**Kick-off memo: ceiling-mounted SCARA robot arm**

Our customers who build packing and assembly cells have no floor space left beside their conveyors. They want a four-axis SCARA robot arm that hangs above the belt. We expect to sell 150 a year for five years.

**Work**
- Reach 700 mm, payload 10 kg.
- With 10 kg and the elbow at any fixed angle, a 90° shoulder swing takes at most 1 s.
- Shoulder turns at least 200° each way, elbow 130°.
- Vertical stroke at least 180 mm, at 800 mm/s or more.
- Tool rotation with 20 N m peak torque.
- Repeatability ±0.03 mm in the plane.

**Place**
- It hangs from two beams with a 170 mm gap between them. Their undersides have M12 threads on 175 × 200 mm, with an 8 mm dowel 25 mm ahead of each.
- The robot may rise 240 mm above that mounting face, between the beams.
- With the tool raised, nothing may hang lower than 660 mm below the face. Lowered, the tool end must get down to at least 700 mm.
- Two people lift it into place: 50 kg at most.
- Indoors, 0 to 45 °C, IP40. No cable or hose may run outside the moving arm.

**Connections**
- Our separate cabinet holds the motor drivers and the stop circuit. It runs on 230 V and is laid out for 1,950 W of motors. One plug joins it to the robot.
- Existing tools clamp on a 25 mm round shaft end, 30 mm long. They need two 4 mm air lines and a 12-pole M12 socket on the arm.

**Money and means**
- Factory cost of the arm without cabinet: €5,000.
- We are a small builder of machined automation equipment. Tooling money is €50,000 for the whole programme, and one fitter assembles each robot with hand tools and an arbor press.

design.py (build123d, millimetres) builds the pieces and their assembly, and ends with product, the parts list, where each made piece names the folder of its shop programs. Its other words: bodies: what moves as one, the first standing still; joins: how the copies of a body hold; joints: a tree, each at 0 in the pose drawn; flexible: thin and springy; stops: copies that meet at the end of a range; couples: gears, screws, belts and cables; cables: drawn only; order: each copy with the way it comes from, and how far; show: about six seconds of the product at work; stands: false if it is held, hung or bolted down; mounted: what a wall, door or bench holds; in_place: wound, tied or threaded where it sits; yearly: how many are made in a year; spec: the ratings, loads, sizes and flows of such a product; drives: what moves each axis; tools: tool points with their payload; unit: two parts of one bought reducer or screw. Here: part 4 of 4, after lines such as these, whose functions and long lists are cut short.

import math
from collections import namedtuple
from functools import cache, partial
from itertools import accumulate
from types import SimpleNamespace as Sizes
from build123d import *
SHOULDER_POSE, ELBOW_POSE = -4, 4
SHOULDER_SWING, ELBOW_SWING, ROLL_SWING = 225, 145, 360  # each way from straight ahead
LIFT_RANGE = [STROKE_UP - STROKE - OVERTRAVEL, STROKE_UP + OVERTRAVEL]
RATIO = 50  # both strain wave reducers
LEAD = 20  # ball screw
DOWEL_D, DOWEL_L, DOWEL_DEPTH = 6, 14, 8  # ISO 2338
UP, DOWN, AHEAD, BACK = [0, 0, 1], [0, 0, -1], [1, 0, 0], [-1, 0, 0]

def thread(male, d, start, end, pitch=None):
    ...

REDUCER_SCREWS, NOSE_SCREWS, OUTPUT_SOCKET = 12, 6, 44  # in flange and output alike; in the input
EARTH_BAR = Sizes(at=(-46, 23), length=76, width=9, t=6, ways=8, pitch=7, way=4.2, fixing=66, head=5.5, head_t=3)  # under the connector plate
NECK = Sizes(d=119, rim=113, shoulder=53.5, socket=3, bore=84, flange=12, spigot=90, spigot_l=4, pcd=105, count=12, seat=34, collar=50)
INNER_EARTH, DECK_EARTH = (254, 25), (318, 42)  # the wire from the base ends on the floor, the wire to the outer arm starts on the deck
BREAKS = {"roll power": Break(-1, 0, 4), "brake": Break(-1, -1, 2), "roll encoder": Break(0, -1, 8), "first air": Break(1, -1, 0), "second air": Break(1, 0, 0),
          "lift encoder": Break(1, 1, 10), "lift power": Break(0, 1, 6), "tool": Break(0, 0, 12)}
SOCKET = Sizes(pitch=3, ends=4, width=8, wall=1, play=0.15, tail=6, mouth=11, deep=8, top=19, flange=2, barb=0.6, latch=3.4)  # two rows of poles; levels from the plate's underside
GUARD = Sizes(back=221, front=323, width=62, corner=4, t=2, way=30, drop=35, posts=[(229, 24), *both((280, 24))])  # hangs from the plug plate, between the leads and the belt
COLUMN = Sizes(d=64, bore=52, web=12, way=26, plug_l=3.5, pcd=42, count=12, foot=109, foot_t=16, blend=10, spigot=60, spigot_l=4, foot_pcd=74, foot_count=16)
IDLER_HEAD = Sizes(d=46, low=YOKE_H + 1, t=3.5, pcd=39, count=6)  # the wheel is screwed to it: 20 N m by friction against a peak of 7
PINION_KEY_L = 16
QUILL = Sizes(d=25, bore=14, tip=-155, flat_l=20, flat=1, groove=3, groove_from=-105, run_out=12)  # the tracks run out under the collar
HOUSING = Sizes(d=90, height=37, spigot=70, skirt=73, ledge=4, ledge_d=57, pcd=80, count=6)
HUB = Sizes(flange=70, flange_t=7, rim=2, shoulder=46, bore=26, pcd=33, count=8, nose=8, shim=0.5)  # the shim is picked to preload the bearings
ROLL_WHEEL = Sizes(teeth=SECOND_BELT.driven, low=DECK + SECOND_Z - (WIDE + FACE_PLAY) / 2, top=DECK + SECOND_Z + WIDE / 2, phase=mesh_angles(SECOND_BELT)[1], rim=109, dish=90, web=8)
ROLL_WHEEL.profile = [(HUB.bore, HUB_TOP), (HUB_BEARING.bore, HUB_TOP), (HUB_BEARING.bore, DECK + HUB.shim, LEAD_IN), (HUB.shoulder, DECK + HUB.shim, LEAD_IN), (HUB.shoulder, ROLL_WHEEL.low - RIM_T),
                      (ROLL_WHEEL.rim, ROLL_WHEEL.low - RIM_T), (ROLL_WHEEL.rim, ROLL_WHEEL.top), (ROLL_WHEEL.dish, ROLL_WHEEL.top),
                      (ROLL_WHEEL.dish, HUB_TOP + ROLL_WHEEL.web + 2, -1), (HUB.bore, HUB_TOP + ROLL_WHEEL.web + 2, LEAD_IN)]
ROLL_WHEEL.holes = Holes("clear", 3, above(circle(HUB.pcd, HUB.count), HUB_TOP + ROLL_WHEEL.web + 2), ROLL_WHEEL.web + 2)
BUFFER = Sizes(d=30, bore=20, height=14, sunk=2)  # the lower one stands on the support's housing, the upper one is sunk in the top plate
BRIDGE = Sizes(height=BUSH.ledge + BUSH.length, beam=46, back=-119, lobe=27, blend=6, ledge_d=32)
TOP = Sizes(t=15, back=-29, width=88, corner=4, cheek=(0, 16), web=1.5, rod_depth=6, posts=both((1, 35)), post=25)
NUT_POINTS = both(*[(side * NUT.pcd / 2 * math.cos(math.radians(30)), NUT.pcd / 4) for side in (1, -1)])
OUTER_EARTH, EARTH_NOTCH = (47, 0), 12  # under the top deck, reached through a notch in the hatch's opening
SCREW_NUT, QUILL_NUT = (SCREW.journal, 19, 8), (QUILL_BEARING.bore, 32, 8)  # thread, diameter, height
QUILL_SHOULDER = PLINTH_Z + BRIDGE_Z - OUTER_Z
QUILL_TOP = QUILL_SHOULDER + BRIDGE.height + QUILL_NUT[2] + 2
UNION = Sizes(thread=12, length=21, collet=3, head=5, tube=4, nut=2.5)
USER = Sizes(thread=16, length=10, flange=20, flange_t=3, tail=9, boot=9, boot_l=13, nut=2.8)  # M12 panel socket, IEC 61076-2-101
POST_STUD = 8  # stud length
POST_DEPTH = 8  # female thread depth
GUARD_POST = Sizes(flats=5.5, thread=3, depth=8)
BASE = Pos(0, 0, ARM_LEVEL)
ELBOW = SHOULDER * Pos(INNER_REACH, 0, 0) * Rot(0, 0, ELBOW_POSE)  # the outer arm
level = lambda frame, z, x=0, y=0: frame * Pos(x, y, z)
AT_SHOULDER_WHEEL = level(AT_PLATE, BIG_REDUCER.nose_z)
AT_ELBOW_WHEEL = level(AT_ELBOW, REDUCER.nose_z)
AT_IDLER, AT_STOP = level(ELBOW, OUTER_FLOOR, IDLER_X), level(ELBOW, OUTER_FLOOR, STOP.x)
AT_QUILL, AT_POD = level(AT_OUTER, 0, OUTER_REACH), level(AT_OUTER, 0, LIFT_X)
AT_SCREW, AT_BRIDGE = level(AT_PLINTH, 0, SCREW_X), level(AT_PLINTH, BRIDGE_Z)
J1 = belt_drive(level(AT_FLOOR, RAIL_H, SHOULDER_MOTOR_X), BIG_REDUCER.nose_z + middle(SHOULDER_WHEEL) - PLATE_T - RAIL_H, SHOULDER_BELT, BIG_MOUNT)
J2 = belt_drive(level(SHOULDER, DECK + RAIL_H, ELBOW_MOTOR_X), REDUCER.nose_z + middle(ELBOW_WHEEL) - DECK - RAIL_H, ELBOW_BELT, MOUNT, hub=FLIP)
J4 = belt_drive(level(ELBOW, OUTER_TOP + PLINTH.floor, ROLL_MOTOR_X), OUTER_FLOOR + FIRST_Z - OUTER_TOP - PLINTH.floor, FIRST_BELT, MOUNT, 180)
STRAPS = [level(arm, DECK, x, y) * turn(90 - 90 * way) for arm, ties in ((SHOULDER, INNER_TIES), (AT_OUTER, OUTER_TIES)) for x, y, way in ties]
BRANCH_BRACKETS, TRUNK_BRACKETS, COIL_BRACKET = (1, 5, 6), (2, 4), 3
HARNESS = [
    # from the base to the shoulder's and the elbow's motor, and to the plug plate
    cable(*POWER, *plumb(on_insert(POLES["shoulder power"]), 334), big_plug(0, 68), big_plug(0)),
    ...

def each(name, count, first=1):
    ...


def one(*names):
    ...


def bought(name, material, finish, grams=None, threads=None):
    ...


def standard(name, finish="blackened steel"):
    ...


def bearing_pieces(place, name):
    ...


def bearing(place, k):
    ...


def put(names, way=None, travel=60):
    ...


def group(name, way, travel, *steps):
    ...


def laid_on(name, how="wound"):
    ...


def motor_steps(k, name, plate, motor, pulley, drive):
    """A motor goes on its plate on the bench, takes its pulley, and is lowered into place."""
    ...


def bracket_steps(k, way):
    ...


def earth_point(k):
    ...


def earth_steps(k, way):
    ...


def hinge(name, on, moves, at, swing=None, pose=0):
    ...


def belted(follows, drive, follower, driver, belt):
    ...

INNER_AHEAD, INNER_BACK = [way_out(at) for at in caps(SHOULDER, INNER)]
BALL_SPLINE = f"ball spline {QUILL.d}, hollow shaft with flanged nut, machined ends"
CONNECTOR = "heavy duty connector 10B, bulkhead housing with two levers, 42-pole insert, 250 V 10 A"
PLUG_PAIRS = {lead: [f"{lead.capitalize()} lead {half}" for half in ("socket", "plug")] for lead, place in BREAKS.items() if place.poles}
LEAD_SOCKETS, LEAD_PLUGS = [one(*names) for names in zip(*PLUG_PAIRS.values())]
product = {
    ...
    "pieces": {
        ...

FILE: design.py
        "Quill": bought(BALL_SPLINE, "bearing steel", "chrome", threads=[thread(True, QUILL_NUT[0], (0, 0, QUILL_TOP), (0, 0, QUILL_SHOULDER + BRIDGE.height - 1.5), 1)]),
        "Spline nut": bought(BALL_SPLINE, "bearing steel", "chrome"),
        "Quill lock nut": bought("self-locking bearing nut M20x1", "steel", "blackened steel", threads=[thread(False, QUILL_NUT[0], (0, 0, 0), (0, 0, QUILL_NUT[2]), 1)]),
        "Quill plug": bought(f"push-in plug for a {QUILL.bore} mm bore, flat head, 10 long", "rubber", "black rubber"),
        "Ball bush": bought("linear ball bush 12 x 21 x 30, standard, 410 N", "bearing steel", "bright steel", 42),
        "Buffer": bought(f"urethane damper ring {BUFFER.bore} x {BUFFER.d} x {BUFFER.height}, 90 Shore A", "rubber", "#c8a040 rubber"),
        **bearing_pieces("Hub", "angular contact ball bearing 7908, 40 x 62 x 12, sealed"),
        **bearing_pieces("Quill", "angular contact ball bearing 7904, 20 x 37 x 9, sealed"),
        **bearing_pieces("Idler", "BEARING 6901"),
        **bearing_pieces("Top", "BEARING 6000"),
        "Circlip": {**bought("shaft circlip DIN 471 10 x 1, groove 9.6 x 1.1", "spring steel", "blackened steel"), "flexible": True},
        "Pinion key": bought(f"parallel key DIN6885 B 4 x 4 x {PINION_KEY_L}", "steel C45", "bright steel"),
        **{name: bought("fender washer 4.3 x 16 x 1.5", "steel", "zinc steel") for name in ("Idler washer", "Bush washer")},
        "Hub shim": bought("precision shim ring 40 x 46 x 0.5, from a set in steps of 0.01", "steel", "bright steel"),
        "Idler plug": {**bought("snap-in hole plug 22 mm, flat head, for 8 mm walls", "LDPE", "#d8d8d6 plastic"), "flexible": True},
        "Main connector": bought(CONNECTOR, "aluminium", "#9a9c9e paint", 150),
        "Connector insert": bought(CONNECTOR, "PC", "grey plastic", 70),
        "Air union": bought("push-in bulkhead union M12x1, 4 mm tube, 10 bar", "brass", "nickel", threads=[thread(True, UNION.thread, (0, 0, 0), (0, 0, UNION.length), 1)]),
        "Union nut": bought("hex lock nut M12x1, 15 across flats, 2.5 high", "brass", "nickel", threads=[thread(False, UNION.thread, (0, 0, 0), (0, 0, UNION.nut), 1)]),
        "Tool socket": bought("M12 panel socket, 12 poles, A-coded, 30 V 1.5 A, rear mount, thread M16x1.5, with moulded-on cable", "brass", "nickel", 22, [thread(True, USER.thread, (0, 0, 0), (0, 0, USER.length), 1.5)]),
        "Socket nut": bought("hex lock nut M16x1.5, 19 across flats, 2.8 high", "brass", "nickel", threads=[thread(False, USER.thread, (0, 0, 0), (0, 0, USER.nut), 1.5)]),
        **{name: bought(f"latching wire-to-wire connector, {SOCKET.pitch} mm pitch, {BREAKS[lead].poles} poles, snap-in panel mount, 600 V 8.5 A", "pa66", "black plastic")
           for lead, pair in PLUG_PAIRS.items() for name in pair},
        "Earth bar": bought(f"earth terminal bar {EARTH_BAR.t} x {EARTH_BAR.width}, {EARTH_BAR.ways} ways with clamp screws, 0.5 to 6 mm2, 63 A", "brass", "brass"),
        "Contact washer": bought("serrated lock washer DIN 6798 A M4", "spring steel", "zinc steel"),
        "Spring washer": bought("spring lock washer DIN 127 B M4", "spring steel", "zinc steel"),
        "Earth terminal": bought("ring terminal M4, 2.5 mm2", "copper", "tin"),
        "Base tie": {**bought("cable tie 3.6 x 200, nylon, 180 N", "pa66", "white plastic"), "flexible": True},
        **{name: {**bought(f"cable tie 3.6 x {length}, nylon, 180 N", "pa66", "white plastic"), "flexible": True} for name, length in (("Coil tie", 140), ("Harness tie", 140), ("Branch tie", 100))},
        "Hood post": bought(f"male-female hexagon standoff M4 x {TOP.post} + 8, 7 across flats, brass", "brass", "brass", 9,
                            [thread(True, 4, (0, 0, -1.05), (0, 0, -POST_STUD)), thread(False, 4, (0, 0, TOP.post), (0, 0, TOP.post - POST_DEPTH))]),
        "Guard post": bought(f"hexagon standoff M3 x {GUARD.drop}, female-female, 5.5 across flats, brass", "brass", "brass",
                             threads=[thread(False, GUARD_POST.thread, (0, 0, z), (0, 0, z + way * GUARD_POST.depth)) for z, way in ((0, 1), (GUARD.drop, -1))]),
        "Board standoff": {"bought": "STANDOFF M3x8"},
        "Bracket nut": {"bought": "CLINCH M4"},
        "Dowel": standard(f"ISO2338 {DOWEL_D}x{DOWEL_L}", "bright steel"),
        **{name: standard("ISO7089 M5", "zinc steel") for name in ("Plate washer", "Idler bracket washer")},
        **{f"{name} screw": standard(size, "blackened steel" if size.startswith(("ISO4762", "ISO4026")) or name.endswith("cap") else "zinc steel") for size, names in {
            "ISO4762 M3x8": ["Board", "Guard", "Guard post"], "ISO4762 M3x12": ["Elbow wheel"], "ISO4762 M3x16": ["Roll wheel"], "ISO4762 M3x35": ["Brake"], "ISO4762 M4x8": ["Bush"],
            "ISO4762 M4x10": ["Connector", "Board bracket", "Earth", "Idler end", "Lift cover", "Plug plate"], "ISO4762 M4x12": ["Earth bar"], "ISO4762 M4x16": ["Roll housing", "Support"],
            "ISO4762 M4x20": ["Shoulder wheel", "Elbow reducer"], "ISO4762 M4x25": ["Idler tension", "Elbow output"],
            "ISO4762 M5x10": ["Spline nut"], "ISO4762 M5x12": ["Motor", "Rod foot", "Rod top"], "ISO4762 M5x14": ["Lift motor"],
            "ISO4762 M5x20": ["Plate", "Neck top", "Neck foot", "Collar", "Plinth"], "ISO4762 M5x25": ["Shoulder reducer", "Column top", "Column foot"], "ISO4762 M5x30": ["Rail"],
            "ISO10642 M3x6": ["Idler wheel"], "ISO10642 M3x8": ["Inner hatch", "Outer hatch", "Belt hatch", "Idler plate"], "ISO10642 M3x12": ["Inner cap", "Outer cap", "Hood"], "ISO10642 M3x16": ["Connector plate"],
            "ISO10642 M4x10": ["Motor cover"], "ISO10642 M4x12": ["Base cover", "Roof", "Inner floor", "Outer floor"], "ISO10642 M4x16": ["Tension block", "Duct"],
            "ISO7380 M5x12": ["Idler bracket"], "ISO7380 M5x20": ["Ball nut"], "ISO4026 M4x6": ["Pulley"], "ISO4026 M4x16": ["Tension"]}.items() for name in names},
    },
    "bodies": {
        "base": one("Base plate"),
        "shoulder input": [*one("Shoulder reducer input", "Shoulder wheel"), *each("Shoulder wheel screw", NOSE_SCREWS)],
        "shoulder rotor": [*one("Shoulder rotor", "Shoulder pulley"), *each("Pulley screw", 2)],
        "inner arm": [*one("Inner arm", "Shoulder reducer output", "Neck", "Shoulder sleeve", "Dowel-1", "Inner hatch", "Motor cover", "Elbow reducer housing", "Elbow O-ring", "Elbow belt", "Motor plate-1", "Servo motor-1",
                           "Coil tie", "Branch tie-1", *earth_point(3), *earth_point(4), "Plug plate", "Elbow guard"),
                      *LEAD_SOCKETS, *LEAD_PLUGS, *each("Air union", 2, 5), *each("Union nut", 2, 5), *each("Plug plate screw", 4), *each("Harness tie", 2),
                      *each("Guard post", 3), *each("Guard post screw", 3), *each("Guard screw", 3),
                      *each("Bracket nut", 6), *each("Neck top screw", REDUCER_SCREWS), *each("Neck foot screw", NECK.count), *each("Inner cap", 2), *each("Inner cap screw", 8), *each("Inner hatch screw", 4),
                      *each("Motor cover screw", 4), *each("Harness bracket", 3), *each("Inner floor screw", 6), *each("Elbow reducer screw", REDUCER_SCREWS),
                      *each("Motor rail", 2, 3), *each("Rail screw", 4, 5), *each("Tension screw", 2, 3), *each("Motor screw", 4, 5), *each("Plate washer", 4, 5), *each("Plate screw", 4, 5)],
        "elbow input": [*one("Elbow reducer input", "Elbow wheel"), *each("Elbow wheel screw", NOSE_SCREWS)],
        "elbow rotor": [*one("Servo rotor-1", "Elbow pulley"), *each("Pulley screw", 2, 3)],
        "outer arm": [*one("Outer arm", "Elbow reducer output", "Elbow flange", "Elbow sleeve", "Column", "Outer hatch", "Idler plug", "First roll belt", "Second roll belt", "Idler bracket", "Tension block",
                           "Idler tension screw", "Roll housing", "Plinth", "Lift motor cover", "Screw support", "Top plate", "Top bearing outer", "Lift brake", "Hood", "Motor plate-2", "Tension screw-5",
                           "Idler plate", "Belt hatch", "Lead duct", "Brake conduit", "Tool socket", "Socket nut", "Harness tie-3", *earth_point(2)),
                      *each("Harness bracket", 3, 4), *each("Branch tie", 2, 2), *each("Idler plate screw", 8), *each("Belt hatch screw", 4), *each("Duct screw", 2),
                      *each("Elbow output screw", REDUCER_SCREWS), *each("Column top screw", COLUMN.count), *each("Column foot screw", COLUMN.foot_count),
                      *each("Dowel", 3, 2), *each("Outer cap", 2), *each("Bracket nut", 6, 7), *each("Tension block screw", 2),
                      *each("Outer cap screw", 8), *each("Outer hatch screw", 4), *each("Outer floor screw", 6), *each("Air union", 2, 3), *each("Union nut", 2, 3), *each("Servo motor", 2, 2),
                      *each("Motor screw", 4, 9), *each("Plate washer", 4, 9), *each("Plate screw", 4, 9), *each("Idler bracket washer", 4), *each("Idler bracket screw", 4), *each("Idler bearing outer", 2),
                      *each("Roll housing screw", HOUSING.count), *each("Hub bearing outer", 2), *each("Plinth screw", 4), *each("Lift motor screw", 4), *each("Lift cover screw", 4), *each("Support screw", 4),
                      *each("Buffer", 2), *each("Guide rod", 2), *each("Rod foot screw", 2), *each("Rod top screw", 2), *each("Brake screw", 3), *each("Hood post", 2), *each("Hood screw", 2)],
        "lift screw": one("Ball screw", "Servo rotor-2", "Coupling", "Screw support core", "Screw lock nut", "Top bearing inner", "Circlip", "Brake disc"),
        "bridge": [*one("Bridge", "Ball nut"), *each("Ball nut screw", 4), *each("Ball bush", 2), *each("Bush washer", 2), *each("Bush screw", 2), *each("Quill bearing outer", 2)],
        "quill": [*one("Quill", "Quill lock nut", "Quill plug", "Stop collar", "Collar screw"), *each("Quill bearing inner", 2)],
        "roll hub": [*one("Roll hub", "Hub shim", "Roll wheel", "Spline nut"), *each("Roll wheel screw", HUB.count), *each("Spline nut screw", 4), *each("Hub bearing inner", 2)],
        "idler": [*one("Idler shaft", "Idler pinion", "Pinion key", "Idler wheel", "Idler washer", "Idler end screw"), *each("Idler wheel screw", IDLER_HEAD.count), *each("Idler bearing inner", 2)],
        "roll rotor": [*one("Servo rotor-3", "Roll pulley"), *each("Pulley screw", 2, 5)],
    },
    "joins": [
        *[[*one(a, b), "press"] for a, b in [
            ("Shoulder sleeve", "Neck"), ("Elbow sleeve", "Elbow flange"), ("Dowel-1", "Neck"), ("Dowel-2", "Column"), ("Dowel-3", "Plinth"), ("Dowel-4", "Plinth"),
            ("Buffer-1", "Plinth"), ("Buffer-2", "Top plate"), ("Quill plug", "Quill"), *[(name, "Board bracket") for name in each("Board standoff", 4)],
            *[(name, f"Harness bracket-{k}") for k in range(1, len(STRAPS) + 1) for name in each("Bracket nut", 2, 2 * k - 1)],
            *[(name, seat) for part, seat in (("Idler bearing outer", "Idler bracket"), ("Hub bearing inner", "Roll hub"), ("Hub bearing outer", "Roll housing"),
                                              ("Quill bearing outer", "Bridge")) for name in each(part, 2)]]],
        ["Quill bearing inner-2", "Quill-1", "press"],  # a push fit that the lock nut draws against its balls, to preload the pair
        *[[*one(a, b), "clamp"] for a, b in [("Coupling", "Servo rotor-2"), ("Coupling", "Ball screw"), ("Stop collar", "Quill")]],
        [*one("Idler plug", "Outer arm"), "snap"], *[[name, "Plug plate-1", "snap"] for name in LEAD_SOCKETS], ["Harness tie-1", "Plug plate-1", "tie"],
        *[[name, f"Harness bracket-{k}", "tie"] for name, k in zip([*each("Branch tie", 3), *each("Harness tie", 2, 2), "Coil tie-1"], [*BRANCH_BRACKETS, *TRUNK_BRACKETS, COIL_BRACKET])],
    ],
    "joints": [
        hinge("shoulder", "base", "inner arm", BASE, SHOULDER_SWING, SHOULDER_POSE),
        hinge("elbow", "inner arm", "outer arm", ELBOW, ELBOW_SWING, ELBOW_POSE),
        {"name": "lift", "type": "slide", "on": "outer arm", "moves": "bridge", "at": list(AT_BRIDGE.position), "axis": UP, "range": LIFT_RANGE},
        hinge("roll", "bridge", "quill", AT_BRIDGE, ROLL_SWING),
        hinge("shoulder input", "base", "shoulder input", AT_SHOULDER_WHEEL),
        hinge("shoulder rotor", "base", "shoulder rotor", J1.rotor),
        hinge("elbow input", "inner arm", "elbow input", AT_ELBOW_WHEEL),
        hinge("elbow rotor", "inner arm", "elbow rotor", J2.rotor),
        hinge("lift screw", "outer arm", "lift screw", AT_SCREW),
        hinge("roll hub", "outer arm", "roll hub", AT_QUILL),
        hinge("idler", "outer arm", "idler", AT_IDLER),
        hinge("roll rotor", "outer arm", "roll rotor", J4.rotor),
    ],
    "stops": [{"joint": "lift", "at": end, "between": one("Ball nut", buffer)} for end, buffer in zip(LIFT_RANGE, each("Buffer", 2))],
    "couples": [
        {"follows": "shoulder input", "drive": "shoulder", "ratio": -RATIO, "between": one("Shoulder reducer input", "Shoulder reducer output"), "unit": True},
        belted("shoulder rotor", "shoulder input", "Shoulder pulley", "Shoulder wheel", "Shoulder belt"),
        {"follows": "elbow input", "drive": "elbow", "ratio": -RATIO, "between": one("Elbow reducer input", "Elbow reducer output"), "unit": True},
        belted("elbow rotor", "elbow input", "Elbow pulley", "Elbow wheel", "Elbow belt"),
        {"follows": "lift screw", "drive": "lift", "ratio": -360 / LEAD, "between": one("Ball screw", "Ball nut"), "unit": True},
        {"follows": "roll hub", "drive": "roll", "ratio": 1, "between": one("Spline nut", "Quill"), "unit": True},
        belted("idler", "roll hub", "Idler pinion", "Roll wheel", "Second roll belt"),
        belted("roll rotor", "idler", "Roll pulley", "Idler wheel", "First roll belt"),
    ],
    # The controller is told the payload, and holds the speeds (deg/s) under these; it plans every start and stop so that no load passes its limit.
    # The loads (N m) are the worst over the elbow's angle and the lift's stroke, while the swings start or stop in 0.45 s and the lift does at its limit of 10 m/s2.
    # The outer link has 4.4 kg m and 1.48 kg m2 about the elbow, 8.4 and 3.08 with 10 kg; with payload, 11 N m of the elbow gear are left for the roll.
    #   payload   elbow within   shoulder + elbow   stop (deg)   elbow gear (98)   shoulder gear (216)   elbow bearing, tilt (258)   shoulder bearing, tilt (580)
    #   none      15             576 + 0            130 + 0      95                137                   142                         279
    #   none      any            400 + 0            90 + 0       90                95                    67                          139
    #   none      45             0 + 672            0 + 151      39                190                   80                          162
    #   none      any            0 + 640            0 + 144      37                203                   70                          224
    #   none      any            280 + 330          63 + 74      69                182                   84                          174
    #   10 kg     15             300 + 0            68 + 0       82                128                   154                         285
    #   10 kg     any            250 + 0            56 + 0       83                107                   160                         279
    #   10 kg     any            0 + 420            0 + 95       50                191                   145                         285
    #   10 kg     any            180 + 210          41 + 47      77                174                   170                         286
    "drives": [
        {"joint": "shoulder", "by": one("Shoulder motor", "Shoulder rotor"), "rated": 76, "peak": 216, "speed": 576},  # the reducer's torques, and its top input speed of 4800 rpm
        {"joint": "elbow", "by": ["Servo motor-1", "Servo rotor-1"], "rated": 39, "peak": 98, "speed": 672},  # likewise, 5600 rpm
        # The lift's driver is set to 500 N, which tilts the elbow's bearing with 233 N m if the tool is caught; 10 m/s2 with the payload asks 312 N.
        {"joint": "lift", "by": ["Servo motor-2", "Servo rotor-2"], "rated": 355, "peak": 500, "speed": 1000, "brake": True},  # quill, bridge and payload ask 122 N, or 0.39 N m of the brake
        {"joint": "roll", "by": ["Servo motor-3", "Servo rotor-3"], "rated": 11, "peak": 24, "speed": 1500},  # 10.2 to 1; the driver holds the peak, 443 N in the long belt and 148 in the short
    ],
    "tools": [{"on": "Quill-1", "at": list(level(AT_QUILL, QUILL.tip).position), "payload_kg": 10}],
    # The controller's cabinet (230 V AC, 2 kW) holds the mains breaker, the four drivers with their overload trips, and the dual-channel stop circuit,
    # of category 1 (IEC 60204-1): the drivers bring the swings to rest together along their path, within 0.45 s and the angles above, and the lift within 50 mm;
    # after 0.5 s it cuts their torque and the brake's supply. If a driver or the mains fails, its normally closed relay shorts the motor through braking resistors.
    # Shoulder and elbow slow down toward the ends of their ranges, so that they can always stop inside them.
    # Rails, all through the main connector (42 poles and earth, 250 V, 10 A); those to the outer arm are plugged at the elbow:
    #   shoulder driver, 3 x 220 V, 4.8 A, 14.4 A peak on two poles a phase: orange 4 x 0.75 mm2 to the shoulder motor; its encoder by a green cable from board socket J5
    #   elbow driver, 3 x 220 V, 2.8 A, 8.4 A peak: orange 4 x 0.5 mm2 through the shoulder to servo 1; encoder from socket J4
    #   lift driver, the same: through shoulder and elbow to servo 2 under the arm; encoder from socket J2
    #   roll driver, the same: through shoulder and elbow to servo 3 in the hood; encoder from socket J3
    #   brake output, 24 V, 0.38 A: black pair to the lift brake
    #   air, 6 bar: two blue tubes from the unions on the base to those under the elbow
    #   tool rail, 24 V, 1.5 A, and ten signals: grey 12 x 0.14 mm2 to the M12 socket under the elbow; with it, 39 of the 42 poles are in use
    #   protective earth, 2.5 mm2: from the insert's earth terminal to the earth bar, which has one way each for it, the base plate, the inner arm and the four motors' fourth cores;
    #     a wire of its own joins the inner arm to the outer; each wire ends alone on a bare spot face, and the base cover stands bare on the plate
    #   encoder rail, 5 V, 0.6 A, and four data pairs: green trunk to board socket J1; the board's 3.6 V cell keeps the turn counts
    # What passes a joint is PUR robot cable for a twist of 360 deg/m each way, in one greased bundle that forks only beyond its ties.
    # It is free for 0.83 m at the shoulder (270 deg/m), over half of that in the coil, and for 0.51 m at the elbow (280 deg/m).
    # The base cover lifts off alone, once its roof screws are out; the tie holds the trunk over its sleeve, 80 mm above the shoulder belt.
    # The shoulder belt comes off over the unscrewed board bracket and connector plate. The elbow belt comes off over the outer arm's leads,
    # once these are unplugged and the plug plate is lifted aside with its guard. Each plug, and the tool's socket, passes the elbow's sleeve.
    # The outer arm is wired on the bench: the duct is laid over the lift's leads, and the brake's lead gets its plugs after it has passed the conduit.
    # Both roll belts are seen, fitted and tried for tension through the floor; the short one comes out with the idler plate, the long one after quill and lift motor.
    "cables": HARNESS,
    "order": [
        put("Base plate"),
        *group("shoulder reducer", DOWN, 80, put(one("Shoulder reducer housing", "Shoulder reducer output", "Shoulder reducer input")), put("Shoulder O-ring", UP)),
        put(each("Shoulder reducer screw", REDUCER_SCREWS), DOWN),
        *group("neck", DOWN, 120, put("Neck"), put("Dowel-1", DOWN), put("Shoulder sleeve", UP)),
        put(each("Neck top screw", REDUCER_SCREWS), DOWN, 90),
        put("Shoulder wheel", UP), put(each("Shoulder wheel screw", NOSE_SCREWS), UP),
        put(each("Motor rail", 2), UP), put(each("Rail screw", 4), UP),
        *motor_steps(0, "shoulder motor", "Shoulder motor plate", one("Shoulder motor", "Shoulder rotor"), "Shoulder pulley", J1),
        laid_on("Shoulder belt"), put(each("Tension screw", 2), AHEAD, 30),
        *group("inner arm", DOWN, 120, put("Inner arm"),
               *bracket_steps(1, INNER_AHEAD), *bracket_steps(2, INNER_AHEAD), *bracket_steps(3, INNER_BACK), put(each("Inner floor screw", 6), DOWN),
               *[{"put": [name], "path": [[0, 0, 20], [0, -INNER_EARTH[1], 0], [0, 0, 70]]} for name in earth_point(3)],
               *group("elbow reducer", DOWN, 80, put(one("Elbow reducer housing", "Elbow reducer output", "Elbow reducer input")), put("Elbow O-ring", UP)),
               put(each("Elbow reducer screw", REDUCER_SCREWS), DOWN),
               {"put": one("Elbow wheel"), "path": [[0, 0, 10], [110 * v for v in INNER_AHEAD]]}, put(each("Elbow wheel screw", NOSE_SCREWS), UP, 70),
               put(each("Motor rail", 2, 3), UP, 90), put(each("Rail screw", 4, 5), UP, 90),
               *motor_steps(1, "elbow motor", "Motor plate-1", ["Servo motor-1", "Servo rotor-1"], "Elbow pulley", J2),
               laid_on("Elbow belt"), put(each("Tension screw", 2, 3), INNER_AHEAD, 160)),
        put(each("Neck foot screw", NECK.count), DOWN, 110),
        *group("elbow flange", DOWN, 100, put("Elbow flange"), put("Elbow sleeve", UP)),
        put(each("Elbow output screw", REDUCER_SCREWS), DOWN),
        *group("column", DOWN, 60, put("Column"), put("Dowel-2", DOWN)),
        put(each("Column top screw", COLUMN.count), DOWN, 150),
        *group("outer arm", DOWN, 450, put("Outer arm"),
               *[{"put": [name], "path": [[0, 0, -20], [-OUTER_EARTH[0], 0, 0], [0, 0, -70]]} for name in earth_point(2)],
               *bracket_steps(4, BACK), *bracket_steps(5, BACK), *bracket_steps(6, AHEAD), put(each("Outer floor screw", 6), DOWN),
               put("Lead duct", AHEAD, 280), put(each("Duct screw", 2), DOWN),
               *group("idler plate", DOWN, 70, put("Idler plate"),
                      *group("idler", UP, 30, put("Idler bracket"), put(bearing("Idler", 1), UP), *group("pinion", AHEAD, 60, put("Idler pinion"), laid_on("Second roll belt")),
                             *group("idler shaft", UP, 60, put("Idler shaft"), put(bearing("Idler", 2), DOWN), put("Pinion key", AHEAD, 20)),
                             put("Idler washer", DOWN), put("Idler end screw", DOWN), put("Idler wheel", UP), put(each("Idler wheel screw", IDLER_HEAD.count), UP), laid_on("First roll belt")),
                      put(each("Idler bracket washer", 4), DOWN), put(each("Idler bracket screw", 4), DOWN),
                      put("Tension block", BACK), put(each("Tension block screw", 2), DOWN), put("Idler tension screw", BACK)),
               put(each("Idler plate screw", 8), DOWN),
               # The hub goes in while a tube can still back the lower bearing's inner ring; the upper bearing is then pressed on both its rings at once.
               *group("roll housing", DOWN, 60, put("Roll housing"), put(bearing("Hub", 1), DOWN), put("Roll hub", DOWN), put(bearing("Hub", 2), UP)),
               put(each("Roll housing screw", HOUSING.count), UP, 90), put("Hub shim", UP, 80),
               {"put": one("Roll wheel"), "path": [[0, 0, HUB.nose + 1], [ROLL_WHEEL.rim + 10, 0, 0]]}, put(each("Roll wheel screw", HUB.count), UP, 70),
               *group("lift motor", DOWN, 70, put(["Servo motor-2", "Servo rotor-2"]), put("Coupling", UP)),
               put(each("Lift motor screw", 4), DOWN, 110),
               *group("plinth", UP, 50, put("Plinth"), put(each("Dowel", 2, 3), DOWN), put(each("Guide rod", 2), UP), put(each("Rod foot screw", 2), DOWN),
                      put(one("Screw support", "Screw support core"), DOWN), put(each("Support screw", 4), DOWN), put("Buffer-1", UP), put(one("Ball screw", "Ball nut"), UP, 360), put("Screw lock nut", DOWN)),
               put(each("Plinth screw", 4), UP),
               *motor_steps(2, "roll motor", "Motor plate-2", ["Servo motor-3", "Servo rotor-3"], "Roll pulley", J4),
               put("Tension screw-5", BACK, 40),
               *group("bridge", UP, 100, put("Bridge"), put(bearing("Quill", 1), DOWN), put(bearing("Quill", 2), UP), put(each("Ball bush", 2), UP),
                      put(each("Bush washer", 2), UP), put(each("Bush screw", 2), UP)),
               *[{"put": [name], "path": [[0, 0, -30], [math.copysign(60, x), 0, 0]]} for name, (x, _) in zip(each("Ball nut screw", 4), NUT_POINTS)],
               put("Brake conduit", UP, 300),
               *group("top plate", UP, 60, put("Top plate"), put("Buffer-2", DOWN)),
               put(each("Rod top screw", 2), UP), put(bearing("Top", 1), UP), put("Circlip", UP), put(each("Hood post", 2), UP),
               put(one("Lift brake", "Brake disc"), UP), put(each("Brake screw", 3), UP),
               put(one("Quill", "Spline nut"), DOWN, 420), put(each("Spline nut screw", 4), DOWN, 140), put("Quill lock nut", UP), put("Quill plug", UP)),
        put(each("Column foot screw", COLUMN.foot_count), DOWN, 100),
        *group("outer hatch", DOWN, 60, put("Outer hatch"), put(each("Air union", 2, 3), DOWN), put(each("Union nut", 2, 3), UP), put("Tool socket", UP), put("Socket nut", DOWN)),
        put(each("Outer hatch screw", 4), DOWN),
        *group("plug plate", UP, 70, put("Plug plate"), put(each("Air union", 2, 5), DOWN), put(each("Union nut", 2, 5), UP), put(LEAD_SOCKETS, DOWN, 30),
               put(each("Guard post", 3), DOWN), put(each("Guard post screw", 3), UP), put("Elbow guard", DOWN), put(each("Guard screw", 3), DOWN)),
        put(each("Plug plate screw", 4), UP), put(LEAD_PLUGS, UP, 30), *earth_steps(4, UP),
        *group("board", UP, 120, put("Board bracket"), put(each("Board standoff", 4), BACK, 20), put("Battery board", AHEAD), put(each("Board screw", 4), AHEAD)),
        put(each("Board bracket screw", 2), UP, 30), *earth_steps(1, UP),
        *group("connector plate", UP, 30, put("Connector plate"), put(each("Air union", 2), DOWN), put(each("Union nut", 2), UP), put("Earth bar", DOWN), put(each("Earth bar screw", 2), DOWN)),
        put(each("Connector plate screw", 4), UP), put(one("Main connector", "Connector insert"), UP), put(each("Connector screw", 4), UP),
        {"put": [*one("Base tie", "Coil tie"), *each("Harness tie", 3), *each("Branch tie", 3)], "in_place": "tied"},
        put("Base cover", UP, 230), put(each("Base cover screw", 4), UP), put(each("Roof screw", 4), UP),
        put("Inner cap-1", INNER_AHEAD), put("Inner cap-2", INNER_BACK), put(each("Inner cap screw", 4), INNER_AHEAD), put(each("Inner cap screw", 4, 5), INNER_BACK),
        put("Inner hatch", DOWN), put(each("Inner hatch screw", 4), DOWN), put("Motor cover", UP, 70), put(each("Motor cover screw", 4), UP),
        put("Outer cap-1", AHEAD), put("Outer cap-2", BACK), put(each("Outer cap screw", 4), AHEAD), put(each("Outer cap screw", 4, 5), BACK),
        put("Belt hatch", DOWN), put(each("Belt hatch screw", 4), DOWN), put("Idler plug", UP),
        put("Lift motor cover", DOWN, 120), put(each("Lift cover screw", 4), DOWN, 130),
        put("Hood", UP, 350), put(each("Hood screw", 2), UP),
        put("Stop collar", DOWN), put("Collar screw", [0, 1, 0]),
    ],
    "show": [
        {"move": {"shoulder": -55, "elbow": -70, "roll": 90}, "seconds": 1.1},
        {"move": {"lift": -180}, "seconds": 0.6},
        {"move": {"lift": 0}, "seconds": 0.6},
        {"move": {"shoulder": 60, "elbow": 95, "roll": -180}, "seconds": 1.5},
        {"move": {"lift": -150}, "seconds": 0.6},
        {"move": {"lift": 0}, "seconds": 0.6},
        {"move": {"shoulder": 0, "elbow": 0, "roll": 0}, "seconds": 1.1},
    ],
    "stands": False,
    "mounted": ["Base plate-1"],
    "spec": {"grams": 43000, "volts": 230, "watts": 1950, "ip": 40, "loads": [{"on": "Quill-1", "newtons": 98, "way": DOWN, "at": list(level(AT_QUILL, QUILL.tip).position)}]},
}
